Subject: Framework tender for sheet cutters, depot workshops

Dear design office,

We buy for the workshops of the public works and water depots. They make guards, brackets, signs and duct parts, and now wait weeks for cut blanks. We want an open-bed CNC fiber laser cutting machine of 2 kW for flat sheet, with console, laser source and chiller. We will call off 120 a year.

It must cut 3000 x 1500 mm and carry 800 kg of sheet, laid on by crane or fork truck at no more than 900 mm above the floor. Both long axes should travel at 60 m/min or more, accelerate at 0.8 g and repeat within 0.1 mm. The cutting head must not drop when power fails. One person must be able to clear scrap by hand while a sheet lies on the table.

Each depot gives the machine a floor of 5.5 x 6.5 m, behind a door 2.6 m wide and 2.5 m high. The machine may weigh 4.5 t in all. The rooms are dusty, at 5 to 35 °C, so the switchgear needs IP54. Supply is three-phase 380 V, 25 kW at most, and can be 10 % off. Oxygen and nitrogen arrive at up to 20 bar. A 3 kW extractor with two 150 mm hoses stands ready, and the machine must switch it.

We screen and lock the rooms against laser light ourselves, so no enclosure is wanted. An emergency stop must act on laser, gas and drives together, through two channels.

Bidders should be established machine builders with their own fabrication, machining, finishing and assembly, and with suppliers for castings, forgings, profiles, mouldings, electronics, drives and optics.

Regards,
Central Purchasing, Depot Equipment

**Design reasoning**

**What should move**

The sheet weighs up to 800 kg and the head only a few kilograms, so the first question is which of them moves. A moving table adds about 370 kg of its own. At 0.8 g that takes 1170 x 7.85 = 9.2 kN. It also needs twice the table's 3030 mm, or 6.1 m before any frame, on a floor of 6.5 m. So the sheet lies still. A gantry runs along the bed, a carriage runs across the gantry, and a short slide lifts the head.

I estimate 215 kg for everything that travels lengthwise, 47 kg of it on the carriage. At 0.8 g the gantry needs 1.7 kN and the carriage 0.37 kN, before friction and rotor inertia.

**Driving 3 m at 60 m/min**

A ball screw fails on length. A 50 mm screw over 3.56 m whirls at about 550 rpm, and even with a lead of 50 mm that is 27.5 m/min. Rack and pinion has no such limit. I use helical racks of module 2 and pinions of 20 teeth, which advance 133.3 mm a turn. Behind a 5:1 planetary reducer, 70 m/min takes 2625 rpm from a 3000 rpm servo. At 10:1 the same motor would stop at 40 m/min.

Driving one side only would put 1.7 kN x 0.89 m = 1.5 kN m of yaw on guide blocks 280 mm apart at every start. So each gantry leg has a 1 kW servo. At 90 % efficiency, 9.5 N m peak gives 9.5 x 5 x 0.9 / 0.0212 = 2.0 kN a side. With the carriage at one end, the nearer side moves about 127 kg and needs 1.0 kN. The two motors' rated 1.36 kN allows 0.8 g for (1.36/1.69)² = 65 % of the time with the carriage at mid-span. Peak pinion torque is 43 N m against the reducer's 130. The carriage's 750 W servo gives 509 N rated, against the 369 N needed.

The lengthwise blocks carry on average about 0.5 kN each in weight and 0.9 kN in pitching, little for size 30. I choose that size for stiffness.

**A bed that stays straight**

The bed is welded from S235 box tube: two girders of 200 x 250 x 12, with cross members and posts every metre. Seats finished before welding would move with the heat. Instead, each seat is a 30 mm bar, 4180 long. The bed is welded, stress-relieved at 600 °C, then milled in one setting. Each bar loses 5 mm and keeps a 3 mm shoulder to align rail or rack.

The girders also serve as fume ducts, which leaves the space under the table free. Eighteen holes of 50 mm open into each, and a 150 mm spigot at the rear takes a hose.

For the beam I compare a welded steel box of 260 x 180 x 6, about 120 kg with its seat bars, with an aluminium extrusion 260 deep and 176 high at about 63 kg. The extrusion's second moment is about 49 x 10⁶ mm⁴, so 47 kg at mid-span bends it 461 x 1820³ / (48 x 70 000 x 49 x 10⁶) = 0.02 mm. At 120 beams a year, some 8.4 t of profile as extruded, a die of its own is justified. Underside and seats are milled afterwards. Both rails and the rack lie on top, under one set of bellows.

Legs, carriage and slide parts are milled from 6061, since they hold dowels and bearing seats. Covers are laser-cut and bent or rolled sheet, which needs no dies at this volume.

**Sheet above, scrap below**

Forty-six slats of 3 mm stand in eight combs. With 800 kg spread evenly, an inner comb takes about 0.37 of its half of the table, or 1.44 kN. Over the 800 mm between cross members that is 77 N m, or 29 MPa in the 63 mm of height left above its notches, where S235 yields at 235. The tips lie 780 mm over the floor.

Funnel plates at 54° lead scrap into three drawers, each with four lift-out pans. They open on the console side. The third passes under the console's desk, through its knee space, and clears the laser cabinet's front by 15 mm, so both must stand on their marks.

**The head and its lines**

A 16 mm ball screw of 10 mm lead moves the head 150 mm, from 15 below the slat tips to 135 above. About 7 kg hangs on it, and such a screw runs back under load, so its 400 W motor has a spring-applied brake.

An upright fiber socket would need a much taller hood. Two beam benders lay it level, and the fiber leaves along a long, low hood. One cable chain runs beside the bed in a tray 4 mm thick, meant to be stood on, though its bending under a person has still to be worked out; a second runs behind the beam. Power, signals, water, gas and fiber share them. The chains bend the fiber on 140 mm, so the source is ordered with a cable rated for that.

The stop buttons on console and laser cabinet lie in series in a two-channel safety relay. It cuts the drives' supply, opens the source's interlock, shuts the gas valves and lets the brake hold.

Drives, guides, racks, ball screw, head, source, chiller and switchgear are bought. The cross-axis rails are ordered with each hole within 0.2 mm of its place, because the long row of drilled holes in the beam leaves little room.

**Putting it together and getting back in**

Rails and racks go on the milled bed, then the drawers and table. Legs with their drives follow, then beam, carriage and head unit. Each mesh is set in slots over the full travel. Lines are connected before the hood goes on; its notch for the chain is open below, so it lifts off without disturbing them.

With the hood off, the carriage's drive lifts out after four screws. The lengthwise drives are worse. With the bellows and the leg's covers off, a motor comes out upward. Its reducer also needs the gantry's back plate removed, because its mounting plate reaches 23 mm under the beam.

**Check against the request**

The model that follows lacks four changes asked for below, to the slats and combs, the left leg, the laser cabinet and the emergency stop; all hold up its release.

- Cutting area 3000 x 1500, 2 kW: met.
- 800 kg of sheet: met for an even load. A sheet dropped on its edge is not covered. Slats and combs must be worked out for that and tested.
- Loading height: met, 780 mm. Laying by crane: met. At the rear end of the cutting travel the head's cover still overhangs the last 102 mm of the cutting area, screw heads included, and a full sheet would have to be slid under it. So the gantry parks 160 mm farther back, which leaves 58 mm between sheet and cover. The nozzle can sink 15 mm below the top of the table's end strip, so the control must send the gantry there only with the head raised and the beam off. Laying by fork truck: missed for a sheet that lies on the forks, as slats 63 mm apart leave no gap to draw them out. It must hang from a lifting beam on the forks; whether the depots have one is a question for the buyer.
- Speed and acceleration: met by calculation, 70 m/min, with force for 0.8 g on both axes.
- Repeat within 0.1 mm: to be tested. The reducer's 5 arcmin is 0.03 mm at the rack. The mesh is drawn with 0.2 mm of play, which is closed at setting.
- Head held without power: met by the brake. The load turns the screw with 7 x 9.81 x 0.01 / 2π = 0.11 N m, and the brake of a 400 W servo holds about 1.3. How far the head sags before it grips is to be tested.
- Scrap by hand: met. With two pans to a drawer, an empty one would weigh 13 kg, and 12 kg of scrap would make 25 kg, too much to lift from shin height. Each of the four weighs 7.3 kg. A full one is still too heavy, so its scrap is shovelled out in the open drawer, and the pan is lifted off only when empty. The next is then drawn forward. A drawer loaded to its slides' 160 kg holds (160 - 43) / 4 = 29 kg of scrap a pan, which at a friction of 0.3 takes about 110 N to draw. The third drawer's pans are emptied at its front end, beyond the desk.
- Floor: met, 5.0 x 5.5 m with the mains plug. If walls stand round that floor, the way to the rear is only about 0.5 m wide, and a fork truck needs more than the 1 m left in front. We must ask the buyer which sides are open.
- Door: met. The bed is 2.31 m wide over lifting lugs and chain bracket; the chiller is 2.04 m high.
- Mass: met. My piece-by-piece estimate is 3.9 t.
- 5 to 35 °C: missed as drawn; to be tested once changed. Over 15 K the aluminium beam grows 1980 x 11 x 10⁻⁶ x 15 = 0.33 mm more than the steel bed, and legs and guides must absorb it. Preloaded guides take only hundredths, so the left leg must be thinned to bend sideways, and its stiffness worked out.
- IP54: the console is sealed for it; to be tested. The laser cabinet misses it: open slots 10 mm wide in its sides and two cable ports in its back, lined only with edge guards, let dust in to the stabiliser. The slots must become filtered vents, and ports and joints must be sealed.
- Supply: met, 7 + 3.6 + 3 + 3.2 + 0.2 = 17 kW at rated load. Against the 10 % swing only the source has a stabiliser; drives and chiller are to be tested.
- Gas: to be tested. Inlet, valves, regulator, hoses and head are all ordered for 25 bar.
- Extractor: met, two 150 mm spigots and a switched 380 V socket.
- Emergency stop: missed in part. The buttons and the source's interlock have two channels, but a single contactor cuts the drives and a single supply rail the gas valves. The long axes have no brakes, so a gantry at full speed coasts with 146 J, at worst into its buffers. A power failure can do the same, so buffers and stops must be worked out for that blow. A room-door contact has no terminals yet. One channel must drop that contactor and the other trip the drives' own safe torque off, both after a short fixed delay in which the drives brake the axes. Each channel also needs its own contact for the valves; door terminals go in line with the buttons.

One more trade-off: the gantry passes only 45 mm over the slat tips, so a cut part that tips up higher will be struck. The cutting software must hold such parts by small bridges, which then need dressing.

design.py (build123d, millimetres) builds the pieces and their assembly, and ends with product, the parts list, where each made piece names the folder of its shop programs. Part 1 of 6:

FILE: design.py
"""Open-bed gantry fiber laser cutter, 3000 x 1500, 2 kW, with console, laser cabinet and chiller."""

import math

from build123d import *

# x runs across the bed, y along it from the front edge of the table opening, z up from the floor.

X, Y, Z = Vector(1, 0, 0), Vector(0, 1, 0), Vector(0, 0, 1)
SIDES = (1, -1)  # console side, chiller side
CUT = Mode.SUBTRACT

# ---- Stock and fasteners
SHEET, PLATE = 2, 3
PITCH = {3: 0.5, 4: 0.7, 5: 0.8, 6: 1, 8: 1.25, 10: 1.5, 12: 1.75, 20: 2.5}
CLEAR = {3: 3.4, 4: 4.5, 5: 5.5, 6: 6.6, 8: 9, 10: 11, 12: 13.5}
SPOT = {4: 8, 5: 9.5, 6: 11}  # counterbores for cap screws
PILOT, PASS = 3.8, 5.5  # holes for 4.8 sheet-metal screws
CLINCH = {4: (5.4, 7.9), 5: (6.4, 8.7)}  # self-clinching nuts: hole, body
FLAT_WASHER = {6: (6.4, 12, 1.6), 8: (8.4, 16, 1.6)}
LEAD_IN = 0.5
DOWEL, SMALL_DOWEL, DOWEL_LENGTH = 8, 5, 20
DIAMOND, DIAMOND_FLANK = {DOWEL: (8.02, 7.97, 1.6), SMALL_DOWEL: (5.02, 4.98, 1)}, 30  # the second dowel of each pair is a diamond pin: its p6 shank, its head, its lands

# ---- Travel, and the place where the axes stand
X_TRAVEL, Y_TRAVEL, Z_TRAVEL, FOCUS_TRAVEL = 1500, 3000, 150, 24
Y_PARK = 160  # the gantry parks so far behind its cutting travel, clear of a sheet that comes down by crane; the control raises the head first, over the end strip
GANTRY_Y, CARRIAGE_X, NOZZLE_Z = 2780, -65, 810

# ---- Bed: a weldment of box tubes (width, height, wall)
# It is stress-relieved at 600 C after welding, and then milled on the portal mill
BED_FRONT, BED_LENGTH, BED_BOTTOM = -60, 4200, 145
BED_REAR = BED_FRONT + BED_LENGTH
GIRDER, SILL, POST = (200, 250, 12), (200, 80, 10), (200, 200, 10)
CROSS, TIE, TUBE_CORNER = (200, 250, 10), (200, 80, 8), 16
GIRDER_X, POST_LENGTH = 945, 145
BED_INSIDE, BED_SIDE = GIRDER_X - GIRDER[0] / 2, GIRDER_X + GIRDER[0] / 2
SILL_TOP = BED_BOTTOM + SILL[1]
GIRDER_BOTTOM = SILL_TOP + POST_LENGTH
DECK = GIRDER_BOTTOM + GIRDER[1]
GIRDER_Z = DECK - GIRDER[1] / 2
BAY = 1000
STATIONS = [BED_FRONT + POST[0] / 2 + BAY * i for i in range(5)]
BAYS = [y + BAY / 2 for y in STATIONS[:3]]
PORT, PORT_Z, PORT_PITCH = 50, 560, 70  # the girders are the fume ducts
SPIGOT, SPIGOT_WALL, SPIGOT_LENGTH, CAP = 150, 3, 120, 6
FOOT_X, FOOT_YS, FOOT_D, FOOT_HEIGHT, FOOT_PAD = 925, (30, 1285, 2980, 4050), 115, 45, (100, 20)
FOOT_WASHER = (21, 37, 3)
LUG, LUG_LENGTH, LUG_THREAD, LUG_YS = (60, 40), 40, (20, 25), (-5, 1190, 2890, 4085)
FUNNEL_TOP, FUNNEL_MOUTH = 598, 235
FUNNEL_RUN, FUNNEL_DROP = (BAY - CROSS[0]) / 2 - FUNNEL_MOUTH, FUNNEL_TOP - GIRDER_BOTTOM

# ---- Scrap drawers: a frame on two ball slides, with four pans that lift out
# Ball slides: length, height, thickness, travel, web, screw, holes of the fixed member, holes of the moving one
DRAWER_SLIDE = (1850, 63, 19, 1350, 3, 6, (-800, -400, 0, 400, 800), (-700, -300, 100, 500, 880))
KEY_SLIDE = (280, 35, 13, 200, 1.5, 4, (-110, 0, 110), (-30, 90))
DRAWER_SLOT = 9  # the middle screw locates each member of a slide; the others sit in slots this long
RUNNER, RUNNER_LENGTH = (30, 80, 5), 2080
DRAWER_FRONT, DRAWER_RAIL, DRAWER_LENGTH, DRAWER_END = (540, 136, 4), (30, 60, 4), 1903, 6
DRAWER_X, DRAWER_Z, DRAWER_HALF = BED_SIDE + 2 * SHEET, SILL_TOP + 4, DRAWER_FRONT[0] / 2 - DRAWER_SLIDE[2]
DRAWER_SLIDE_AT = ((RUNNER_LENGTH - DRAWER_SLIDE[0]) / 2, SILL_TOP + RUNNER[1] / 2)
PANS, PAN, PAN_GAP, PAN_GRIP = 4, (472, 484, 133), 1, (110, 26, 100)  # grip: length, height, its middle over the floor
PAN_FRONT, PAN_Z = DRAWER_X - 4, DRAWER_Z + DRAWER_RAIL[2]
HANDLE_PITCH, HANDLE_Z = 96, 45

# ---- Table
TABLE_WIDTH, TABLE_LENGTH = 1560, 3030
FRAME, FRAME_CORNER, DIVIDER, DIVIDER_CORNER = (60, 150, 6), 9, (30, 100, 3), 5
DIVIDER_BAR, DIVIDER_BAR_CORNER = (28, 55, 2), 4
FRAME_X, FRAME_TOP, STRIP = (TABLE_WIDTH + FRAME[0]) / 2, DECK + FRAME[1], 10
TABLE_TOP = FRAME_TOP + STRIP
FRAME_YS = (-FRAME[0] / 2, TABLE_LENGTH + FRAME[0] / 2)
DECK_TUBE_Y = BED_REAR - FRAME[0] / 2
SIDE_STRIP_YS = [TABLE_LENGTH / 2 + 450 * (i - 2.5) for i in range(6)]
END_STRIP_XS, STRIP_SINK = (-FRAME_X, -400, 0, 400, FRAME_X), 13.5
TABLE_LUG, TABLE_LUG_X, TABLE_LUG_Y = (70, 50, 15), 740, 45
TABLE_LUG_YS = [y + TABLE_LUG_Y * (1 if i < 3 else -1) for i, y in enumerate(STATIONS[:4])]
SLAT, SLAT_HEIGHT, SLAT_PITCH, SLATS, SLAT_PLAY = 3, 80, 63, 23, 0.8
TOOTH_PITCH, TOOTH_HEIGHT, TOOTH_TIP = 60, 30, 2
COMB, COMB_PITCH, COMB_SLOT = 4, 512, 40
COMB_XS = [COMB_PITCH * (i - 1.5) for i in range(4)]
COMB_LENGTH = (TABLE_LENGTH - DIVIDER[0]) / 2
COMB_YS = (COMB_LENGTH / 2, TABLE_LENGTH - COMB_LENGTH / 2)
COMB_Z, SLAT_Z = DECK, TABLE_TOP - SLAT_HEIGHT
SLAT_YS = [SLAT_PITCH * (i - (SLATS - 1) / 2) for i in range(SLATS)]
# Steep roofs between the combs keep beam and scrap off the four cross members under the table
SHIELD_LENGTH, SHIELD_SLOPE, SHIELD_XS = COMB_PITCH - COMB - 2, math.radians(40), [COMB_PITCH * i for i in (-1, 0, 1)]
SHIELD_EAVES, END_SHIELD, END_SHIELD_SCREW = 104, (142, 734, 760), (190, 749)  # end shield: reach, height of its bend and of its top

# ---- Bed covers
COVER_TOP, COVER_SIDE, SHOULDER = FRAME_TOP + SHEET, BED_SIDE + 2 * SHEET, 76
SHOULDER_X, SHOULDER_Z = COVER_SIDE - SHOULDER, COVER_TOP - SHOULDER
COVER_HEM, COVER_SCREW_Z, TROUGH_X, TROUGH_FRONT = 505, 528, 966, 125
NOSE_Y, SKIRT_Y, CHIN_Z, THROAT_Z, CHIN, THROAT = -200, -90, 645, 488, 130, 250
COVER_SEAM, COVER_PITCH = STATIONS[2], 380
COVER_LENGTH = BED_REAR + CAP - COVER_SEAM - 1
COVER_Y = COVER_SEAM + 1 + COVER_LENGTH / 2
CORNER_SCREW_YS, SIDE_SCREW_YS = (-30, 310, 710, 1110, 1510, 1910), [COVER_PITCH * (i - 2.5) for i in range(6)]
COVER_SCREW_YS = [*CORNER_SCREW_YS, *(COVER_Y + y for y in SIDE_SCREW_YS)]
PANEL_TOP, PANEL_SCREW_YS = 545, (180, 1040, 1960, 2120, 3040, 3960)
RIB, RIB_FOOT, RIB_DEPTHS, RIB_PITCH = 4, (35, 20), (17, 15, 10), 510  # ribs in the side covers
RIB_YS = ([COVER_SEAM - 30 - RIB_PITCH * i for i in range(4)], [COVER_Y + RIB_PITCH * i for i in range(-2, 3)])
SKIRT_RAIL, SKIRT_RAIL_LENGTH = (25, 25, 3), 2080
SEAM_SCREW, SEAM_STRAP = (COVER_SEAM - 10, 635), (22, 50)  # strap: its reach to either side of the seam, its height
REAR_SCREW_X, REAR_SCREW_ZS = 875, (395, 595)
GAS_INLET = (600, 300)

# ---- Ball guides: rail (width, height, screw, pitch, counterbore, its depth); block (width, length, height over the seat, gap, screw, hole square, thread depth)
GUIDE = {30: ((28, 26, 8, 80, 14, 12), (60, 97, 45, 6, 8, 40, 10)),
         25: ((23, 22, 6, 60, 11, 9), (48, 84, 40, 5.5, 6, 35, 8)),
         15: ((15, 15, 4, 60, 7.5, 5.3), (34, 61, 28, 4.3, 4, 26, 5))}
RAIL_BORE = {30: 9, 25: 7, 15: 4.5}  # the screw holes of HGR30, HGR25 and HGR15 rails

# ---- Rack drives: helical, module 2, 150 teeth on a metre
MODULE, PINION_TEETH, RACK_LENGTH, RACK_TEETH, RACK_SIZE, BACKLASH = 2, 20, 1000, 150, 24, 0.2
RACK_PITCH = RACK_LENGTH / RACK_TEETH
HELIX = math.acos(math.pi * MODULE / RACK_PITCH)
PINION_R = PINION_TEETH * RACK_PITCH / (2 * math.pi)
RACK_BACK, RACK_SCREW, RACK_SPOT = MODULE - RACK_SIZE, MODULE - RACK_SIZE + 8, 7
RACK_HOLES = [125 * (i + 0.5) for i in range(8)]
RATIO, REDUCER_FLANGE, REDUCER_SPIGOT, REDUCER_CIRCLE, REDUCER_LENGTH = 5, 90, 80, 100, 115
OUTPUT_D, OUTPUT_END, KEY = 22, -50, (6, 25)
PINION_BOTTOM, PINION_WIDTH, PINION_TOP, WASHER = -51, 26, -17, (30, 4)  # from the reducer's face
RACK_DROP = 45
REDUCER_PLATE, SLOT_PITCH, SLOT_TRAVEL = (REDUCER_FLANGE, 150, 10), (50, 130), 4
CRADLE = (REDUCER_FLANGE + 2, REDUCER_FLANGE + 14)  # the reducer plate's sunk middle, inside and outside
REDUCER_WINDOW = (REDUCER_FLANGE + SLOT_TRAVEL + 6, CRADLE[1] + 8)
MOTOR = {80: (70, 90, 6, 19, 35), 60: (50, 70, 5, 14, 27)}  # flange: spigot, bolt circle, screw, shaft, its length
Y_MOTOR, X_MOTOR, Z_MOTOR, PLUG = 150, 135, 150, 18
HUB_CLAMP = (14.5, 102)
OILER, Y_OILER, X_OILER = (10, 19), 170, -100  # a nozzle drips oil on each rack ahead of its pinion

# ---- Y axis
# Each seat is milled 5 down from its bar once the bed is welded, with a shoulder that rail or rack is pushed against
RAIL_SEAT, RACK_SEAT, SEAT_STOCK, SEAT_HEIGHT, DATUM = (-25, 20), (-15, 10), 30, 25, 3  # seats: their edges from the row of screws
SEAT_Z = DECK + SEAT_HEIGHT
Y_RAIL_X, Y_RAIL_MID, Y_RAIL_LENGTH, Y_BLOCKS = 990, 1960, 3640, (55, 335)
LEG_X, Y_PINION, Y_RACK_FRONT, Y_RACKS = 910, 312, 100, 4
Y_RACK_X = LEG_X - PINION_R
SEAT_LENGTH = BED_LENGTH - 20  # both seats run on to the girder's ends, as the track of the bellows
RAIL_SEAT_Y, RACK_SEAT_Y = BED_FRONT + BED_LENGTH / 2, Y_RACK_FRONT + Y_RACKS * RACK_LENGTH / 2 - RACK_HOLES[0]  # their middles
RAIL_DATUM, RACK_DATUM = -GUIDE[30][0][0] / 2, RACK_BACK - RACK_SCREW
STOP, STOP_HOLES, BUFFER, BUFFER_Z, OVERRUN = (50, 60, 98), (15, 15), (40, 40), 78, 10
SWITCH, SWITCH_FOOT, SWITCH_HOLES, SWITCH_SLOT, TRIP = (18, 56), (46, 5), 15, 4, 4  # a switch trips between the end of travel and the buffer, and is set in its slots
# The control brakes each axis inside its range, by the absolute encoders; switches and buffers only back it up
Y_STOP_X, Y_SWITCH_XS, LEAD_HOLE, LEAD_HOLE_Y, REAR_LEAD = 925, (926, 946), 12, 20, (960, 642)

# ---- Gantry: y from the beam's front face
GANTRY_DEPTH, GANTRY_ENDS, GANTRY_BOTTOM, GANTRY_TOP, GANTRY_CREST = 390, {1: 1200, -1: 1040}, 825, 1030, 1110
FOOT_PLATE, FOOT_PLATE_XS = 25, (848, 1020)
FOOT_PLATE_Z = SEAT_Z + GUIDE[30][1][2]
LEG, LEG_WINDOW = (96, 235, 115), (125, 60, 48)  # window: length, height, its middle over the foot plate
LEG_Z = FOOT_PLATE_Z + FOOT_PLATE
LEG_BOLT_X, LEG_FOOT_YS, LEG_HEAD_YS, LEG_DOWEL_YS, LEG_COVER_YS = 20, (25, 210), (75, 158), (40, 229), (30, 205)
LEG_FOOT_DOWEL_YS, LEG_COVER_Z, LEG_COVER_BOTTOM = (45, 190), 800, 717
BEAM_Z = LEG_Z + LEG[2]
BEAM_LENGTH, BEAM_DEPTH, BEAM_HEIGHT, BEAM_WALL, BEAM_FLOOR, BEAM_STOCK = 2020, 260, 176, 8, 10, 3
BEAM_CHANNEL, BEAM_WEB, DOWEL_SLOT = (115, 200, 30), 7, 10
APRON, APRON_SCREW_XS, APRON_SCREW_Y = (1690, 228), (-780, -390, 0, 390, 780), 240  # length, front edge
X_SEAT_Z = BEAM_Z + BEAM_HEIGHT
CHANNEL_Z = X_SEAT_Z - BEAM_CHANNEL[2]
X_RAIL_YS, X_RAIL_LENGTH, X_BLOCK, X_PINION = (30, 230), 1860, 110, 140
X_RACK_Y = X_PINION - PINION_R
X_STOP_Y, X_SWITCH = 158, (X_TRAVEL / 2 + CRADLE[1] / 2 + TRIP, 176)  # the X switches sense the reducer plate
FASCIA_SCREW_XS, FASCIA_SCREW_Z, NOTCH = (-990, -420, 420, 990), 960, (35, 925, 900)
FASCIA_SLOT = 7  # under the heads of the two outer screws
HOUSING_FLANGE, HOUSING_SCREW_ZS = 28, (860, 1000)
BRACKET_XS, BRACKET_Z, BRACKET, BRACKET_PITCH = (-720, -240, 240, 720), 925, (35, 130), 90

# ---- Carriage and Z unit
CARRIAGE, CARRIAGE_FRONT = (306, 308, 25), -8
CARRIAGE_Z = X_SEAT_Z + GUIDE[25][1][2]
CARRIAGE_TOP = CARRIAGE_Z + CARRIAGE[2]
X_RACK_Z = CARRIAGE_Z - RACK_DROP
Z_BASE, Z_BASE_BOTTOM, Z_FLOOR, Z_EAR, Z_RIBS = (170, 36, 355), 870, 12, 19, (30, 60)
Z_FLOOR_Y, Z_EAR_Y, Z_RAIL_Y, Z_BASE_TOP = CARRIAGE_FRONT - Z_FLOOR, CARRIAGE_FRONT - Z_EAR, CARRIAGE_FRONT - Z_BASE[1], Z_BASE_BOTTOM + Z_BASE[2]
GUSSET, GUSSET_X, GUSSET_LAND, GUSSET_YS, GUSSET_ZS = (12, 100, 90), 73, 20, (30, 72), (25, 65)
Z_EAR_ZS = (CARRIAGE_Z + CARRIAGE[2] / 2, *(CARRIAGE_TOP + z for z in GUSSET_ZS))
Z_RAIL_X, Z_RAIL_MID, Z_RAIL_LENGTH, Z_BLOCKS = 45, 1030, 300, (151, 231)
Z_DATUM, Z_DOWEL_X, BEARING_DOWEL_X, DOWEL_DEPTH, GUARD_DEPTH = 2, 15, 9, 8, 62
Z_SWITCH_X, FLAG_ZS, FLAG_SCREWS = 76, (130, 256), [(46, z) for z in (135, 163)]
SCREW_Y, SCREW_D, SCREW_LEAD, JOURNAL, SCREW_TOP = -47, 16, 10, 12, 1197
BEARING, BEARING_BLOCK, BEARING_ZS, BEARING_SCREW_X = (12, 28, 8), (54, 50, 25), (875, 1140), 20
BEARING_NIP = 0.3  # the outer rings stand proud of their block, so that the cap clamps them
BEARING_SEAT = BEARING_BLOCK[2] - 2 * BEARING[2] + BEARING_NIP
BEARING_FLOAT = 2  # the foot bearing slides in its seat, clear of the floor, so that the upper pair alone locates the screw
BEARING_CAP, CAP_SCREWS = (40, 44, 4), (11, 15.5)
COUPLING, COUPLING_Z, COUPLING_CLAMP = (34, 46), 1182, (11.5, (8, 37))
Z_MOTOR_PLATE, Z_MOTOR_PLATE_YS = (120, 72, 15), (-17, -35)
Z_RIB_Y = sum(Z_MOTOR_PLATE_YS) / 2
SLIDE, SLIDE_BOTTOM, SLIDE_SPOT = (128, 15, 163), 98, 7  # heights on the slide count from the nozzle's tip
SLIDE_BACK = Z_RAIL_Y - GUIDE[15][1][2]
NUT, NUT_FLANGE, NUT_CIRCLE = (28, 47), (48, 40, 10), 38  # ball nut with the sizes of SFU1610
NUT_HOUSING, NUT_HOUSING_Z, NUT_SCREWS, NUT_OIL, OIL_WAY = (54, 50, 40), 156, (21, 12), (-5, 35), 3
Z_BUFFER = (30, 10)
HEAD_OFFSET, HEAD_HOLES, HEAD_HEIGHT, HEAD_EAR = 75.5, (50, (111, 188)), 364, 10  # the cutting head's mounting face
# Two beam benders on the head lay its collimator and QBH socket level, beside the Z unit, so that the fiber leaves along the long hood
BENDER, COLLIMATOR_X, COLLIMATOR, QBH_Y, QBH = 52, -118, (45, 125), 160, (22, 110, 160)  # collimator: across, end; plug: across, length, end of its bend guard
COLLIMATOR_Z = HEAD_HEIGHT - BENDER / 2
BEAM_AXIS_Y = SLIDE_BACK - SLIDE[1] - HEAD_OFFSET

# ---- Joint ranges
Y_MIN = (TABLE_LENGTH - Y_TRAVEL) / 2 - GANTRY_Y - BEAM_AXIS_Y
X_MIN = -X_TRAVEL / 2 - CARRIAGE_X
Z_BELOW = 15  # the nozzle goes so far under the slats' tips, to follow thin sheet on a worn table
Z_MIN = TABLE_TOP - Z_BELOW - NOZZLE_Z
Y_ENDS = (GANTRY_Y + Y_MIN, GANTRY_Y + Y_MIN + Y_TRAVEL + Y_PARK + GANTRY_DEPTH)
Y_STOPS = ((Y_ENDS[0] - OVERRUN - BUFFER[1], 1), (Y_ENDS[1] + OVERRUN + BUFFER[1], -1))
Y_SWITCH_YS = (Y_ENDS[0] + LEG_FOOT_YS[0] - 8 - TRIP, Y_ENDS[1] - GANTRY_DEPTH + Y_PINION + CRADLE[1] / 2 + TRIP)  # they sense a leg screw's head and the reducer plate
Z_SWITCH_ZS = (NOZZLE_Z + Z_MIN + FLAG_ZS[0] - TRIP / 2, NOZZLE_Z + Z_MIN + Z_TRAVEL + FLAG_ZS[1] + TRIP / 2)
X_STOP = X_TRAVEL / 2 + CARRIAGE[0] / 2 + OVERRUN + BUFFER[1]

# ---- Hood
HOOD_HALF, HOOD_TOP, HOOD_BEVEL = CARRIAGE[0] / 2 + SHEET, 1405, (48, 80)
HOOD_FRONT, HOOD_SEAM, HOOD_LENGTH, HOOD_CHIN, HOOD_NOTCH = -260, 90, 1250, 890, -12
HOOD_REAR = HOOD_SEAM + HOOD_LENGTH
HOOD_FLOOR_FRONT, HOOD_FLANGE, HOOD_SCREW_YS = 200, 26, (580, 935, 1290)
HOOD_FLOOR_SCREWS = [(x, y) for x in (-55, 55) for y in (220, 282)]
HOOD_TAB_YS, HOOD_TAB = (108, 282), 36  # they carry the hood on the carriage plate
HEAD_COVER_YS, HEAD_COVER_SEAM = (30, 76), -60  # in two halves that the brake takes
ANCHOR_X, ANCHOR_FOOT, ANCHOR_SCREWS = HOOD_HALF - SHEET + PLATE, 60, (-120, 55)  # holds the X chain's end on the hood's floor
HOOD_HANDLE_YS, HOOD_HANDLE_Z, LATCH_AT, LATCH = (360, 1045), 1175, (-96, 1152), (20, 84, 60)
DOOR, DOOR_Z, NOZZLE_NOTCH = (110, 340), 1120, (110, 45)
TOWER_Y, TOWER_D, TOWER_BODY, TOWER_LAMP = -100, 50, 205, 58
VALVE_YS, JUNCTION_Y, FITTING_PITCH = (760, 880, 1020), 620, 70
PUMP, PUMP_AT, OIL_HOLE, MANIFOLD_Y, OIL_DROP_Y, OIL_DROP = (100, 90), (880, 978), (-54, 226, 208), 370, 315, 26  # central lubrication

# ---- Bellows: the crests and the roots of their folds, in section
Y_CREST = [(843, SEAT_Z + DATUM + 1), (843, 764), (962, 764), (1028, 690), (1028, SEAT_Z + 1)]
Y_ROOT = [(865, SEAT_Z + DATUM + 1), (865, 742), (952, 742), (1006, 682), (1006, SEAT_Z + 1)]
X_CREST = [(2, GANTRY_TOP + 1), (2, GANTRY_CREST), (388, GANTRY_CREST), (388, GANTRY_TOP + 1)]
X_ROOT = [(22, GANTRY_TOP + 1), (22, GANTRY_CREST - 20), (368, GANTRY_CREST - 20), (368, GANTRY_TOP + 1)]
Y_TAB_SCREWS, Y_END_SCREWS = [(LEG_X + x, 777) for x in (-25, 25)], [(x, 690) for x in (895, 975)]
X_TAB_SCREWS, X_END_SCREWS = [(y, GANTRY_CREST + 10) for y in (130, 260)], [(y, 1065) for y in (60, 330)]
Y_FOLDS, X_FOLDS = (95, 100), (49, 54)  # at full stretch a fold opens to 36 of its 44 on Y, and to 34 of its 40 on X
STIFFENER, STIFFENER_EVERY = 1, {"X": 3, "Y": 5}  # a PVC frame every so many folds, on two polyethylene glides
GLIDE, GLIDE_LAP, GLIDE_LIP, GLIDE_PLAY = (18, 8, 4), 4, 3, (1, 0.1)  # width, height, length; play beside the track and over it
# Tracks: the edge, its height, and the side on which the glide's lip hangs
TRACKS = {"Y": [(Y_RACK_X + RACK_SCREW + RACK_SEAT[0], SEAT_Z + DATUM, -1), (Y_RAIL_X + RAIL_SEAT[1], SEAT_Z, 1)],  # rack seat, rail seat
          "X": [(0, GANTRY_TOP, 1), (GANTRY_DEPTH, GANTRY_TOP, -1)]}  # fascia, back plate
Y_BELLOWS = ((BED_FRONT + SHEET, GANTRY_Y - 2 * SHEET), (GANTRY_Y + GANTRY_DEPTH + 2 * SHEET, BED_REAR - SHEET))
X_BELLOWS = ((-GANTRY_ENDS[-1] + 2 * SHEET, CARRIAGE_X - HOOD_HALF - SHEET), (CARRIAGE_X + HOOD_HALF + SHEET, GANTRY_ENDS[1] - 2 * SHEET))

# ---- Cable chains, trays and conduit
LINK, CHAIN, CHAIN_WALLS, BEND_LINKS, PIVOT_D = 78, (98, 58), (8, 4), 5, 28
CHAIN_R = LINK / 2 / math.sin(math.pi / 2 / BEND_LINKS)
CHAIN_FLANGE, CHAIN_FLANGE_HOLES, CHAIN_FOOT, CHAIN_FOOT_HOLES, CHAIN_WINDOW = (148, 4), 65, (40, 3), 38, (76, 44)
Y_CHAIN_X, Y_CHAIN_FRONT, Y_CHAIN_LINKS = 1150, 135, (42, 4)
TRAY_FRONT, TRAY_LENGTH, TRAY_Z, TRAY_SIDE, TRAY_LIP, SHELF = 65, 1200, 384, 1209, 32, (1087, 470)
TRAY = 4  # thick enough to be stood on
TRAY_YS = [TRAY_FRONT + TRAY_LENGTH * (i + 0.5) for i in range(3)]
TRAY_SCREW_Z, TRAY_SCREW_YS, TRAY_END_SCREWS = 445, (-540, -270, 0, 270, 540), [(x, 83) for x in (1130, 1175)]
TRAY_LIP_SCREWS = [(y, TRAY_Z + 19) for y in (90, 125)]
Y_CHAIN_Z = TRAY_Z + TRAY + CHAIN[1] / 2
Y_BEND = Y_CHAIN_FRONT + LINK * Y_CHAIN_LINKS[0]
HANGER_Y, HANGER_SCREW_XS, RISER_Y = Y_BEND - LINK * Y_CHAIN_LINKS[1] - CHAIN_FLANGE[1] - GANTRY_Y, (1110, 1175), 245
CONDUIT, CONDUIT_X, CLIP_LIFT, CONDUIT_LENGTH = (28, 1.5), 1068, 9, 3580
CONDUIT_Z = SHELF[1] + CLIP_LIFT + CONDUIT[0] / 2
X_CHAIN_Y, X_CHAIN_LINKS, X_TRAY_Z, X_TRAY_LENGTH, X_TRAY_XS, X_TRAY_DEPTH = 467, (12, 5), 843, 1050, (-475, 575), 148
X_TRAY_SCREW_Z, X_TRAY_SCREW_XS = 890, (-400, 0, 400)
X_CHAIN_Z = X_TRAY_Z + SHEET + CHAIN[1] / 2
X_BEND = CARRIAGE_X - ANCHOR_X - CHAIN_FLANGE[1] - LINK * X_CHAIN_LINKS[1]
X_CHAIN_END = X_BEND + LINK * X_CHAIN_LINKS[0]
X_CHAIN_TOP = X_CHAIN_Z + 2 * CHAIN_R
ANCHOR_TOP, ANCHOR_HOLES = X_CHAIN_TOP + CHAIN[1] / 2 + 4, [(ANCHOR_SCREWS[0], X_CHAIN_Y + s * ANCHOR_SCREWS[1]) for s in SIDES]
BUNDLE_PORT, GROMMET_HOLE = (44, 70), 50

# ---- The fiber's own way: under the bed, out between two drawers, up into the Y chain, and round the gantry's end
FIBER_R, FIBER_ASIDE, FIBER_OUT = 150, 28, 13.5  # in the chains it lies beside the cables, on the outside of the bend
FIBER_X, FIBER_CHAIN_R = Y_CHAIN_X - FIBER_ASIDE, CHAIN_R + FIBER_OUT
FIBER_CROSSING, FIBER_PANEL_Y, FIBER_SLOT, FIBER_SLOT_Y = (860, 340), 880, (36, 80), 1138
FIBER_FLOOR = (850, 1200, 100)  # on the floor it keeps under the sill and a cross member, clear of the funnels' mouths: x of its run, y and x of its turn
FIBER_TURN_Y, FIBER_TOP = HANGER_Y - 5 - FIBER_R, Y_CHAIN_Z + CHAIN_R + FIBER_CHAIN_R + 2 * FIBER_R
FIBER_LOOP, FIBER_LOOP_R = ((138, 1084), (-104, 1388), 1305), 190  # across the hood's diagonal: (x, z) of its two legs, y of its end
FIBER_CONDUIT, GLAND, GLAND_HEX, GLAND_X = 20, 40, 46, -205  # the fiber is laid with its plug on, which passes the gland's hole
MAINS_PLUG_AT, FUME_SOCKET_AT = (1500, 5100), (1250, 4300)

# ---- Console: y from the front of its desk
CONSOLE_AT, CONSOLE_WIDTH, CONSOLE_DEPTH, CONSOLE_Z, CONSOLE_TOP, CONSOLE_BASE = (1605, 2540), 690, 895, 75, 1325, 4
KNEE_LINE, KNEE_RADII = [(4, 717), (335, 520), (325, 180), (160, 97), (160, CONSOLE_Z)], [300, SHEET, SHEET]
DESK_LINE = [(CONSOLE_DEPTH, CONSOLE_TOP), (585, CONSOLE_TOP), (395, 835), (0, 822), (0, 719)]
SCREEN, SCREEN_AT, BEZEL, SCREEN_SCREWS = (300, 245), (-65, 300), 18, (160, 100)
BUTTONS = [(x, 405 - 53 * i) for i in range(4) for x in (187, 283)]  # 22 mm panel buttons
SOCKETS = [(180, 105), (235, 160), (290, 105)]
KEY_FRONT, KEY_TRAY, KEY_TRAY_Z, KEY_BAY, CONSOLE_BAR = (600, 60), (570, 296, 58), 740, 300, (40, 8)
KEY_MIDDLE, KEY_SLIDE_Z, KEY_RUNNER_X = KEY_TRAY_Z + KEY_TRAY[2] / 2, 772, KEY_TRAY[0] / 2 + KEY_SLIDE[2]
CONSOLE_CASTORS = [(x, y) for x in (-290, 290) for y in (240, 835)]
BULKHEAD_ZS = (487.7, 829.8)
BACK_OPENING, BACK_Z, BACK_LAP, GASKET, GASKET_GAP = (560, 1000), 700, 40, (10, 3), 2
VENT_ZS, VENT, FAN_PITCH, GRILLE = (1080, 300), 114, 105, (150, 12)  # outlet with its 120 fan, inlet
CABLE_PORT, ENTRY_PLATE, ENTRY_SCREWS = (260, 80, 800), (296, 116, 19), (138, 48)
MAIN_SWITCH_AT, MAIN_SWITCH, MAIN_SWITCH_PITCH = (-205, 1282), 60, 48
BOARD_Y, BOARD, BOARD_BAR_ZS, BOARD_SCREW_X = 640, (540, 940), (250, 1150), 250  # the mounting plate
DRIVE_XS, DRIVE_Z = (-210, -120, -30, 60), 790
GEAR = {"switchgear": ((0, 1055), (500, 90, 90)), "filter": ((190, 790), (90, 170, 80)), "height": ((140, 495), (180, 110, 60)),
        "computer": ((-130, 335), (220, 110, 70)), "terminals": ((140, 335), (200, 50, 45))}  # middle, size
DUCT, DUCT_ZS, DRIVE, EAR = (500, 40, 50), (950, 620), (70, 170, 180), (16, 3)
PCB, PCB_AT, PCB_HOLES, PCB_LIFT = (240, 100, 1.6), (-125, 495), [(x, y) for x in (-115, 0, 115) for y in (-45, 45)], 8
PCB_TERMINALS, PCB_PITCH = {"supply": -106, "switches": -91, "buttons": -55, "loads": 12, "relay": 64, "Z drive": 82}, 5.08  # x of pin 1, along the lower edge
PCB_CARD, PCB_DRIVES, PCB_LASER = (-30, 14), (-80, -46, 14), 48

# ---- Laser cabinet: y from its front panel
CABINET_AT, CABINET, CABINET_Z, CABINET_WAIST, CABINET_TOP, RETURN = (2335, 2825), (600, 1250), 110, 820, 1078, 30
CABINET_RAIL, CABINET_RAIL_CORNER, CABINET_RAIL_Z, CABINET_SCREW_YS, LID_FRONT = (30, 50, 2), 3, 815, (260, 720, 1180), 200
FASCIA_LINE = [(LID_FRONT - 1, CABINET_TOP), (150, CABINET_TOP), (-50, 848), (-50, CABINET_WAIST), (0, CABINET_WAIST)]
CABINET_SIDE_ZS, CABINET_SIDE_SCREW_ZS, LID_HEM, LID_SCREW_Z = (128, 808), (140, 799), 820, 830
DISPLAY, DISPLAY_AT, DISPLAY_SCREWS, CABINET_BUTTONS = (255, 190), (-125, 150), (115, 75), [(x, y) for y in (195, 85) for x in (125, 210)]
CABINET_CASTORS = [(x, y) for x in (-235, 235) for y in (80, 1170)]
SOURCE, SOURCE_Y, STABILISER, UNIT_SCREW_X = (448, 860, 177), 670, (448, 560, 420), 238  # 19 inch case, 4 units high

# ---- Earth screws in sill, console and cabinet, and the edge guards of cable ports
SILL_EARTH_Y, CONSOLE_EARTH, CABINET_EARTH, EARTH_LUG, EARTH_WASHER = 3670, (50, 700), (-100, 1100), 22, (5.3, 10, 0.6)
CABINET_PORT, PORT_CORNER, GROMMET = (340, 60), 20, 3

# ---- Chiller: y from its door
CHILLER_AT, CHILLER, CHILLER_Z, CHILLER_BROW, CHILLER_POST = (-1775, 2330), (1150, 1430, 1950), 90, (130, 1670), 75
CHILLER_DOOR, FAN_D, FAN_YS, FAN_RISE = (-500, 455, 180, 1595), 600, (455, 1085), 85


# ======================================================================== Features that many pieces share
HOLES = []  # the hole table of the piece that was built last


def grid(xs, ys, z=0):
    return [(x, y, z) for x in xs for y in ys]


def both(v):
    return (-v, v)


def square(circle):
    """Four holes on a bolt circle."""
    return both(circle / math.sqrt(8))


def block(xs, ys, zs, mode=Mode.ADD):
    with Locations(tuple((a + b) / 2 for a, b in (xs, ys, zs))):
        Box(*(abs(b - a) for a, b in (xs, ys, zs)), mode=mode)


def pins(points, along, d, length, mode=Mode.ADD):
    with Locations(*[Plane(origin=p, z_dir=along) for p in points]):
        Cylinder(d / 2, length, align=(Align.CENTER, Align.CENTER, Align.MIN), mode=mode)


def disc(d, z0, z1, mode=Mode.ADD):
    pins([(0, 0, z0)], Z, d, z1 - z0, mode)


def drilled(points, along, d, depth, spot=None, sink=None):
    """Through holes; spot: a counterbore (diameter, depth); sink: a countersink's diameter."""
    pins(points, along, d, depth, CUT)
    if spot:
        pins(points, along, *spot, CUT)
    if sink:
        with Locations(*[Plane(origin=p, z_dir=along) for p in points]):
            Cone(sink / 2, d / 2, (sink - d) / 2, align=(Align.CENTER, Align.CENTER, Align.MIN), mode=CUT)
    HOLES.extend(dict(kind="drill", at=Vector(p), along=along, d=d, depth=depth, spot=spot, sink=sink, blind=False) for p in points)


def tapped(points, along, d, depth, blind=False):
    """A blind hole is drilled three pitches deeper than its thread."""
    pins(points, along, d, depth, CUT)
    if blind:
        pins(points, along, round(d - PITCH[d], 1), depth + 3 * PITCH[d], CUT)
    HOLES.extend(dict(kind="tap", at=Vector(p), along=along, d=d, depth=depth, blind=blind) for p in points)


def reamed(points, along, d, depth, blind=False):
    pins(points, along, d, depth, CUT)
    if blind:
        pins(points, along, d - 0.2, depth + 2, CUT)
    HOLES.extend(dict(kind="ream", at=Vector(p), along=along, d=d, depth=depth, blind=blind) for p in points)


def clinched(points, along, d, t):
    """Holes for self-clinching nuts."""
    pins(points, along, CLINCH[d][0], t, CUT)


def bored(at, d, top, bottom, lead_in=LEAD_IN):
    """An upright seat with a lead-in at its top."""
    pins([(*at, bottom)], Z, d, top - bottom, CUT)
    with Locations((*at, top - lead_in / 2)):
        Cone(d / 2, d / 2 + lead_in, lead_in, mode=CUT)


def outline(points):
    return Face(Wire.make_polygon(points))


def rounded(w, h, r, at=(0, 0)):
    with BuildSketch() as sketch:
        with Locations(at):
            if r == 0:
                Rectangle(w, h)
            elif 2 * r == min(w, h):
                SlotOverall(max(w, h), min(w, h), rotation=90 * (h > w))
            else:
                RectangleRounded(w, h, r)
    return sketch.face()


def prism(faces, axis, start, end, mode=Mode.ADD):
    """Extrudes a section along X (drawn in y, z), Y (drawn in x, z) or Z (drawn in x, y)."""
    plane, way = {"X": (Plane.YZ, X), "Y": (Plane.XZ, Y), "Z": (Plane.XY, Z)}[axis]
    faces = faces if isinstance(faces, list) else [faces]
    extrude([Pos(way * min(start, end)) * (plane * f) for f in faces], amount=abs(end - start), dir=way, mode=mode)


def trace(points, radii, t, shift=0):
    """The edges of a bent sheet's face, or of a line so far inside it. The metal lies to the left; radii are inside radii."""
    points = [Vector(p) for p in points]
    ways = [(b - a).normalized() for a, b in zip(points, points[1:])]
    left = [Z.cross(w) for w in ways]
    edges, here = [], points[0] + left[0] * shift
    for i, r in enumerate(radii):
        turn = math.atan2(ways[i].cross(ways[i + 1]).Z, ways[i].dot(ways[i + 1]))
        reach = (r + t * (turn > 0)) * math.tan(abs(turn) / 2)
        a, b = points[i + 1] - ways[i] * reach + left[i] * shift, points[i + 1] + ways[i + 1] * reach + left[i + 1] * shift
        edges += [Edge.make_line(here, a), Edge.make_tangent_arc(a, ways[i], b)]
        here = b
    return edges + [Edge.make_line(here, points[-1] + left[-1] * shift)]


def bent(points, t=SHEET, radii=None):
    """The section of a bent sheet; its bends have an inside radius of one thickness unless given."""
    radii = radii or [t] * (len(points) - 2)
    a, b = trace(points, radii, t), trace(points, radii, t, t)
    return Face(Wire([*a, Edge.make_line(a[-1] @ 1, b[-1] @ 1), *b, Edge.make_line(a[0] @ 0, b[0] @ 0)]))


def closed(edges, *corners):
    """A face from a run of edges and straight lines back to its start."""
    ring = [edges[-1] @ 1, *map(Vector, corners), edges[0] @ 0]
    return Face(Wire([*edges, *(Edge.make_line(a, b) for a, b in zip(ring, ring[1:]))]))


def tube(size, corner, axis, start, end):
    w, h, wall = size
    prism(rounded(w, h, corner), axis, start, end)
    prism(rounded(w - 2 * wall, h - 2 * wall, max(corner - wall, 0)), axis, start, end, CUT)


def angle(size, axis, start, end):
    w, h, wall = size
    prism(outline([(0, 0), (w, 0), (w, wall), (wall, wall), (wall, h), (0, h)]), axis, start, end)


def pan(length, width, height):
    """A tray with four flanges and open corners."""
    a, b = length / 2, width / 2
    prism(bent([(-b, height), (-b, 0), (b, 0), (b, height)]), "X", *both(a - 2 * SHEET))
    prism(bent([(-a, height), (-a, 0), (a, 0), (a, height)]), "Y", *both(b - 2 * SHEET))


def turned(profile, mode=Mode.ADD):
    """Revolves a half section (radius, z) about Z."""
    revolve(Plane.XZ * outline(profile), Axis.Z, mode=mode)


def slope(low, high):
    """The frame of a sloping panel between two (y, z) corners: x across, y up the slope, z out of it."""
    up = Vector(0, high[0] - low[0], high[1] - low[1]).normalized()
    return Plane(origin=(0, *low), x_dir=X, z_dir=X.cross(up))


def rail_holes(size, length):
    pitch = GUIDE[size][0][3]
    count = int((length - 30) // pitch) + 1
    return [pitch * (i - (count - 1) / 2) for i in range(count)]


def block_holes(size, x, y, z):
    half = both(GUIDE[size][1][5] / 2)
    return [(x + u, y + v, z) for u in half for v in half]


CONSOLE_FACE, CABINET_FACE = slope(DESK_LINE[2], DESK_LINE[1]), slope(FASCIA_LINE[2], FASCIA_LINE[1])
CHILLER_FACE = slope((0, CHILLER_BROW[1]), (CHILLER_BROW[0], CHILLER[2]))
# A seat's holes are set out from both ends, so that one bar serves both sides
RAIL_SEAT_HOLES = sorted({s * (Y_RAIL_MID + y - RAIL_SEAT_Y) for s in SIDES for y in rail_holes(30, Y_RAIL_LENGTH)})
RACK_SEAT_HOLES = sorted({s * (Y_RACK_FRONT + RACK_LENGTH * i + y - RACK_SEAT_Y) for s in SIDES for i in range(Y_RACKS) for y in RACK_HOLES})
X_RACK_HOLES = [RACK_LENGTH * i + x for i in (-1, 0) for x in RACK_HOLES]
Y_STOP_HOLES = [(Y_STOP_X + x, y - way * STOP_HOLES[0]) for y, way in Y_STOPS for x in both(STOP_HOLES[1])]
X_STOP_HOLES = [(s * (X_STOP + STOP_HOLES[0]), X_STOP_Y + y) for s in SIDES for y in both(STOP_HOLES[1])]
ALL_TRAY_SCREW_YS = [y + v for y in TRAY_YS for v in TRAY_SCREW_YS]


# ======================================================================== Bed
def girder(side):
    """About its own axis; side: where its outer wall lies."""
    w, h, wall = GIRDER
    tube(GIRDER, TUBE_CORNER, "Y", BED_FRONT, BED_REAR)
    tapped([(side * w / 2, y, COVER_SCREW_Z - GIRDER_Z) for y in COVER_SCREW_YS], -side * X, 6, wall)
    drilled([(-side * w / 2, y + PORT_PITCH * (i - 2.5), PORT_Z - GIRDER_Z) for y in BAYS for i in range(6)], side * X, PORT, wall)
    tapped([(side * (x - GIRDER_X), y, h / 2) for x, y in Y_STOP_HOLES], -Z, 10, wall)


def make_left_girder():
    with BuildPart() as part:
        girder(-1)
    return part.part


def make_right_girder():
    w, h, wall = GIRDER
    with BuildPart() as part:
        girder(1)
        tapped([(w / 2, y, TRAY_SCREW_Z - GIRDER_Z) for y in ALL_TRAY_SCREW_YS], -X, 6, wall)
        tapped([(x - GIRDER_X, y + v, h / 2) for x, y in zip(Y_SWITCH_XS, Y_SWITCH_YS) for v in both(SWITCH_HOLES)], -Z, 4, wall)
        drilled([(Y_STOP_X - GIRDER_X, LEAD_HOLE_Y, h / 2)], -Z, LEAD_HOLE, wall)  # the front limit switch's lead, ahead of the first port
        drilled([(w / 2, LEAD_HOLE_Y, CONDUIT_Z - GIRDER_Z)], -X, LEAD_HOLE, wall)
    return part.part


def make_sill():
    w, h, wall = SILL
    with BuildPart() as part:
        tube(SILL, TUBE_CORNER, "Y", BED_FRONT, BED_REAR)
        tapped([(w / 2, y, 0) for y in PANEL_SCREW_YS], -X, 6, wall)
        tapped([(0, SILL_EARTH_Y, -h / 2)], Z, 5, wall)
        drilled(grid([FOOT_X - GIRDER_X], FOOT_YS, -h / 2), Z, 24, wall)
        drilled(grid([FOOT_X - GIRDER_X], FOOT_YS, h / 2), -Z, 24, wall)  # drilled right through, so that one sill serves both sides
    return part.part


def make_post():
    with BuildPart() as part:
        tube(POST, TUBE_CORNER, "Z", 0, POST_LENGTH)
    return part.part


def make_cross_member():
    w, h, wall = CROSS
    with BuildPart() as part:
        tube(CROSS, TUBE_CORNER, "X", *both(BED_INSIDE))
        tapped(grid(both(TABLE_LUG_X), [TABLE_LUG_Y], h / 2), -Z, 10, wall)
    return part.part


def make_tie():
    with BuildPart() as part:
        tube(TIE, TUBE_CORNER, "X", *both(BED_INSIDE))
        drilled([(0, 0, -TIE[1] / 2)], Z, 8, TIE[2])  # vent
    return part.part


def seat_bar(edges, datum, length):
    """About its row of screws; datum: where its shoulder stands."""
    block(edges, both(length / 2), (0, SEAT_HEIGHT))
    block((edges[0], datum), both(length / 2), (SEAT_HEIGHT, SEAT_HEIGHT + DATUM))


def make_rail_seat():
    with BuildPart() as part:
        seat_bar(RAIL_SEAT, RAIL_DATUM, SEAT_LENGTH)
        tapped(grid([0], RAIL_SEAT_HOLES, SEAT_HEIGHT), -Z, 8, 14, blind=True)
    return part.part


def make_rack_seat():
    with BuildPart() as part:
        seat_bar(RACK_SEAT, RACK_DATUM, SEAT_LENGTH)
        tapped(grid([0], RACK_SEAT_HOLES, SEAT_HEIGHT), -Z, 6, 15, blind=True)
    return part.part


def make_foot_pad():
    with BuildPart() as part:
        block(both(FOOT_PAD[0] / 2), both(FOOT_PAD[0] / 2), (0, FOOT_PAD[1]))
        tapped([(0, 0, 0)], Z, 20, FOOT_PAD[1])
    return part.part


def make_lug():
    """The four at the corners take swivel hoist rings M20, on slings from a spreader; a toe jack bears under any of them."""
    with BuildPart() as part:
        block((0, LUG_LENGTH), both(LUG[0] / 2), both(LUG[1] / 2))
        tapped([(LUG_LENGTH, 0, 0)], -X, *LUG_THREAD, blind=True)
    return part.part


def girder_cap():
    """Shuts the girder, and rises to hold the bellows."""
    side = BED_SIDE - 2
    prism(outline([(BED_INSIDE, GIRDER_BOTTOM), (side, GIRDER_BOTTOM), (side, 708), Y_CREST[2], (BED_INSIDE, Y_CREST[1][1])]), "Y", *both(CAP / 2))
    pins([(x, -CAP / 2, z) for x, z in Y_END_SCREWS], Y, CLEAR[6], CAP, CUT)


def make_front_cap():
    with BuildPart() as part:
        girder_cap()
    return part.part


def make_rear_cap():
    with BuildPart() as part:
        girder_cap()
        pins([(GIRDER_X, -CAP / 2, GIRDER_Z)], Y, SPIGOT - 2 * SPIGOT_WALL, CAP, CUT)
        pins([(REAR_LEAD[0], -CAP / 2, REAR_LEAD[1])], Y, LEAD_HOLE, CAP, CUT)
        tapped([(REAR_SCREW_X, CAP / 2, z) for z in REAR_SCREW_ZS], -Y, 6, CAP)
    return part.part


def make_spigot():
    """For a 150 fume hose."""
    with BuildPart() as part:
        pins([(0, 0, 0)], Y, SPIGOT, SPIGOT_LENGTH)
        pins([(0, 0, 0)], Y, SPIGOT - 2 * SPIGOT_WALL, SPIGOT_LENGTH, CUT)
    return part.part


def make_funnel_plate():
    with BuildPart() as part:
        block(both(BED_INSIDE), (0, round(math.hypot(FUNNEL_RUN, FUNNEL_DROP))), (0, PLATE))
    return part.part


def slide_fixings(x, z, screws):
    """The round holes and the slots for a drawer slide with its middle at x, z; set out from both ends, so that one angle serves both sides."""
    d, middle = CLEAR[DRAWER_SLIDE[5]], screws[len(screws) // 2]
    holes = [(s * (x + middle), z) for s in SIDES]
    slots = [(DRAWER_SLOT, d, d / 2, (s * (x + u), z)) for s in SIDES for u in screws if u != middle]
    return holes, slots


RUNNER_HOLES, RUNNER_SLOTS = slide_fixings(DRAWER_SLIDE_AT[0], DRAWER_SLIDE_AT[1] - SILL_TOP, DRAWER_SLIDE[6])
DRAWER_RAIL_HOLES, DRAWER_RAIL_SLOTS = slide_fixings(DRAWER_SLIDE_AT[0] - DRAWER_X + DRAWER_LENGTH / 2, DRAWER_SLIDE_AT[1] - DRAWER_Z, DRAWER_SLIDE[7])


def make_runner():
    """Its upright face at y = 0 carries a slide."""
    wall = RUNNER[2]
    with BuildPart() as part:
        angle(RUNNER, "X", *both(RUNNER_LENGTH / 2))
        drilled([(x, wall, z) for x, z in RUNNER_HOLES], -Y, CLEAR[DRAWER_SLIDE[5]], wall)
        prism([rounded(*slot) for slot in RUNNER_SLOTS], "Y", 0, wall, CUT)
    return part.part

def make_drawer_rail():
    """A pan stands on its foot."""
    wall = DRAWER_RAIL[2]
    with BuildPart() as part:
        angle(DRAWER_RAIL, "X", *both(DRAWER_LENGTH / 2))
        drilled([(x, wall, z) for x, z in DRAWER_RAIL_HOLES], -Y, CLEAR[DRAWER_SLIDE[5]], wall)
        prism([rounded(*slot) for slot in DRAWER_RAIL_SLOTS], "Y", 0, wall, CUT)
    return part.part


def make_drawer_end():
    with BuildPart() as part:
        block((0, DRAWER_END), both(DRAWER_HALF - DRAWER_RAIL[2]), (0, DRAWER_RAIL[1] - 10))
    return part.part


def make_drawer_front():
    w, h, t = DRAWER_FRONT
    with BuildPart() as part:
        prism(rounded(w, h, 2, (0, h / 2)), "X", 0, t)
        pins([(0, y, HANDLE_Z) for y in both(HANDLE_PITCH / 2)], X, CLEAR[4], t, CUT)
    return part.part


def make_scrap_pan():
    """With the drawer out, the front pans lift off once emptied; the rear ones are then drawn forward on the rails."""
    length, high, z = PAN_GRIP
    with BuildPart() as part:
        pan(*PAN)
        prism(rounded(length, high, high / 2, (0, z)), "X", *both(PAN[0] / 2), CUT)
    return part.part


# ======================================================================== Table
def make_table_side():
    with BuildPart() as part:
        tube(FRAME, FRAME_CORNER, "Y", -FRAME[0], TABLE_LENGTH + FRAME[0])
        tapped(grid([0], [*FRAME_YS, *SIDE_STRIP_YS], FRAME[1] / 2), -Z, 6, FRAME[2])
    return part.part


def table_cross_tube():
    tube(FRAME, FRAME_CORNER, "X", *both(TABLE_WIDTH / 2))
    tapped(grid(END_STRIP_XS[1:-1], [0], FRAME[1] / 2), -Z, 6, FRAME[2])


def make_deck_tube():
    with BuildPart() as part:
        table_cross_tube()
    return part.part


def make_table_end():
    x, z = END_SHIELD_SCREW
    with BuildPart() as part:
        table_cross_tube()
        tapped([(u + v, FRAME[0] / 2, z - DECK - FRAME[1] / 2) for u in SHIELD_XS for v in both(x)], -Y, 6, FRAME[2])
    return part.part


def make_divider():
    with BuildPart() as part:
        tube(DIVIDER, DIVIDER_CORNER, "X", *both(TABLE_WIDTH / 2))
        drilled([(0, 0, -DIVIDER[1] / 2)], Z, 6, DIVIDER[2])  # vent
    return part.part


def make_divider_bar():
    """Lies loose on the divider between the combs' ends; it takes the beam, and is changed like a slat."""
    with BuildPart() as part:
        tube(DIVIDER_BAR, DIVIDER_BAR_CORNER, "X", *both(TABLE_WIDTH / 2 - 2))
    return part.part


def make_table_lug():
    """Its end at x = 0 is welded to the table's side."""
    length, w, t = TABLE_LUG
    with BuildPart() as part:
        block((-length, 0), both(w / 2), (0, t))
        drilled([(TABLE_LUG_X - TABLE_WIDTH / 2, 0, t)], -Z, CLEAR[10], t)
    return part.part


def make_comb():
    low = SLAT_Z - COMB_Z
    with BuildPart() as part:
        with BuildSketch(Plane.YZ):
            Rectangle(COMB_LENGTH, low + COMB_SLOT, align=(Align.CENTER, Align.MIN))
            with Locations(*[(y, low) for y in SLAT_YS]):
                Rectangle(SLAT + SLAT_PLAY, COMB_SLOT, align=(Align.CENTER, Align.MIN), mode=CUT)
            with Locations(*[(y - COMB_YS[y > TABLE_LENGTH / 2], 0) for y in TABLE_LUG_YS]):
                Rectangle(TABLE_LUG[1] + 4, 2 * (TABLE_LUG[2] + 2), mode=CUT)  # clears the lugs in either half of the table
        extrude(amount=COMB / 2, both=True)
    return part.part


def make_slat():
    """Its teeth stand a quarter pitch off the middle: every second slat is turned round, which staggers them."""
    half, root = TABLE_WIDTH / 2 - 2, SLAT_HEIGHT - TOOTH_HEIGHT
    count = int(half // TOOTH_PITCH)
    tips = [TOOTH_PITCH * (i + 0.25) for i in range(-count, count + 1)]
    teeth = [p for x in tips for p in ((x - TOOTH_PITCH / 2, root), (x - TOOTH_TIP / 2, SLAT_HEIGHT), (x + TOOTH_TIP / 2, SLAT_HEIGHT))]
    with BuildPart() as part:
        with BuildSketch(Plane.XZ):
            Polygon((half, 0), (half, root), (tips[-1] + TOOTH_PITCH / 2, root), *teeth[::-1], (-half, root), (-half, 0), align=None)
        extrude(amount=SLAT / 2, both=True)
    return part.part


def make_side_strip():
    with BuildPart() as part:
        block(both(FRAME[0] / 2), (0, TABLE_LENGTH), (0, STRIP))
        drilled(grid([0], SIDE_STRIP_YS, STRIP), -Z, CLEAR[6], STRIP, sink=STRIP_SINK)
    return part.part


def make_end_strip():
    """Thinner than the side strip by the cover that it clamps."""
    with BuildPart() as part:
        block(both(TABLE_WIDTH / 2 + FRAME[0]), both(FRAME[0] / 2), (0, STRIP - SHEET))
        drilled(grid(END_STRIP_XS, [0], STRIP - SHEET), -Z, CLEAR[6], STRIP - SHEET, sink=STRIP_SINK)
    return part.part


def make_shield():
    """Sits astride the round corners of a cross member, and lifts off once the slats are out."""
    rise = math.tan(SHIELD_SLOPE)
    ridge = TUBE_CORNER * (1 / math.cos(SHIELD_SLOPE) - 1) + (CROSS[0] / 2 - TUBE_CORNER) * rise
    eaves = ridge - SHIELD_EAVES * rise
    with BuildPart() as part:
        prism(bent([(-SHIELD_EAVES, eaves), (0, ridge), (SHIELD_EAVES, eaves)], PLATE), "X", *both(SHIELD_LENGTH / 2))
    return part.part


def make_end_shield():
    """Screwed to the table's end at y = 0."""
    (reach, bend, top), (x, z) = END_SHIELD, END_SHIELD_SCREW
    with BuildPart() as part:
        prism(bent([(0, top), (0, bend), (reach, bend - reach * math.tan(SHIELD_SLOPE))], PLATE), "X", *both(SHIELD_LENGTH / 2))
        pins(grid(both(x), [0], z), Y, CLEAR[6], PLATE, CUT)
    return part.part


# ======================================================================== Bed covers
NOSE_LINE = [(NOSE_Y, SHOULDER_Z), (NOSE_Y, CHIN_Z), (SKIRT_Y, THROAT_Z), (SKIRT_Y, BED_BOTTOM)]
NOSE_RADII = [CHIN, THROAT]
NOSE_CENTRE = NOSE_Y + SHOULDER
TOP_MITRE = [(SHOULDER_X, NOSE_CENTRE), (TROUGH_X, NOSE_CENTRE + SHOULDER_X - TROUGH_X)]


def behind_nose():
    """All that lies behind the front cover's inner face, in (y, z)."""
    return closed(trace(NOSE_LINE, NOSE_RADII, SHEET, SHEET), (BED_REAR + CAP, BED_BOTTOM), (BED_REAR + CAP, SHOULDER_Z))


def mitred_shoulder(front, far):
    """A quarter round from the corner mitre to far: the nose's if front, else the side's. Their inner edges meet, and the seam is welded and dressed."""
    r, corner = SHOULDER - SHEET, Vector(SHOULDER_X, NOSE_CENTRE, SHOULDER_Z)
    out, along = (-Y, -X) if front else (X, Y)
    start = corner - along * 2 * SHOULDER
    arc = Edge.make_three_point_arc(start + out * r, start + (out + Z).normalized() * r, start + Z * r)
    face = Face.extrude(arc, along * (2 * SHOULDER + far)).split(Plane(origin=corner, z_dir=along + out))
    middle = face.center()
    return Solid.thicken(face, SHEET if face.normal_at(middle).dot(out + Z) > 0 else -SHEET)


def make_front_cover():
    """Rolled in one piece; its top reaches round the table's corners."""
    edge = TABLE_WIDTH / 2 + FRAME[0] + 2
    shoulder = mitred_shoulder(True, SHOULDER_X)
    top = [*TOP_MITRE, (TROUGH_X, TROUGH_FRONT), (edge, TROUGH_FRONT), (edge, -2)]
    with BuildPart() as part:
        prism(bent(NOSE_LINE, radii=NOSE_RADII), "X", *both(COVER_SIDE - SHEET))
        add([shoulder, shoulder.mirror(Plane.YZ)])
        prism(outline(top + [(-x, y) for x, y in top[::-1]]), "Z", FRAME_TOP, COVER_TOP)
        pins(grid(END_STRIP_XS, FRAME_YS[:1], FRAME_TOP), Z, CLEAR[8], SHEET, CUT)
    return part.part


def make_skirt_rail():
    """Stiffens the front cover's lower edge, which is too long for the brake to hem"""
    with BuildPart() as part:
        angle(SKIRT_RAIL, "X", *both(SKIRT_RAIL_LENGTH / 2))
    return part.part


def make_cover_rib():
    """Welded into a side cover, it stands on the girder's outer corner, and bears the shoulder when someone leans on it."""
    (toe, heel), r, outer = RIB_FOOT, SHOULDER - SHEET, COVER_SIDE - SHEET
    polar = lambda centre, radius, a: Vector(centre) + Vector(radius, 0).rotate(Axis.Z, a)
    shoulder = [polar((SHOULDER_X, SHOULDER_Z), r, 45 * i) for i in range(3)]
    hollow = [polar((SHOULDER_X, SHOULDER_Z), r - depth, 45 * i) for i, depth in enumerate(RIB_DEPTHS)]
    corner = [polar((BED_SIDE - TUBE_CORNER, DECK - TUBE_CORNER), TUBE_CORNER, a) for a in (90, 70, 45)]
    with BuildPart() as part:
        with BuildSketch(Plane.XZ):
            with BuildLine():
                ThreePointArc(*corner)
                Polyline(corner[2], (outer, corner[2].Y), shoulder[0])
                ThreePointArc(*shoulder)
                Line(shoulder[2], hollow[2])
                ThreePointArc(*hollow)
                Polyline(hollow[0], (hollow[0].X, DECK + heel), (outer - toe, DECK + heel), (outer - toe, DECK), corner[0])
            make_face()
        extrude(amount=RIB / 2, both=True)
    return part.part


def make_right_corner_cover():
    with BuildPart() as part:
        prism(behind_nose(), "X", COVER_SIDE - SHEET, COVER_SIDE)
        block((0, 2 * COVER_SIDE), (NOSE_Y, COVER_SEAM), (COVER_HEM, SHOULDER_Z), Mode.INTERSECT)
        add(mitred_shoulder(False, COVER_SEAM - NOSE_CENTRE))
        prism(outline([*TOP_MITRE, (TROUGH_X, COVER_SEAM), (SHOULDER_X, COVER_SEAM)]), "Z", FRAME_TOP, COVER_TOP)
        pins([(COVER_SIDE, y, COVER_SCREW_Z) for y in CORNER_SCREW_YS], -X, CLEAR[6], SHEET, CUT)
        pins([(COVER_SIDE, *SEAM_SCREW)], -X, PASS, SHEET, CUT)
    return part.part


def make_left_corner_cover():
    with BuildPart() as part:
        mirror(make_right_corner_cover(), Plane.YZ)
    return part.part


def make_side_cover():
    """The rear half of the bed's side, as long as the laser's table allows"""
    with BuildPart() as part:
        prism(bent([(COVER_SIDE, COVER_HEM), (COVER_SIDE, COVER_TOP), (TROUGH_X, COVER_TOP)], radii=[SHOULDER - SHEET]), "Y", *both(COVER_LENGTH / 2))
        pins([(COVER_SIDE, y, COVER_SCREW_Z) for y in SIDE_SCREW_YS], -X, CLEAR[6], SHEET, CUT)
    return part.part


def make_seam_strap():
    """Welded behind the side cover's front edge; the corner cover is screwed to it, which keeps the two flush."""
    reach, high = SEAM_STRAP
    with BuildPart() as part:
        prism(rounded(2 * reach, high, 3), "X", *both(SHEET / 2))
        pins([(-SHEET, SEAM_SCREW[0] - COVER_SEAM, 0)], X, PILOT, 2 * SHEET, CUT)
    return part.part
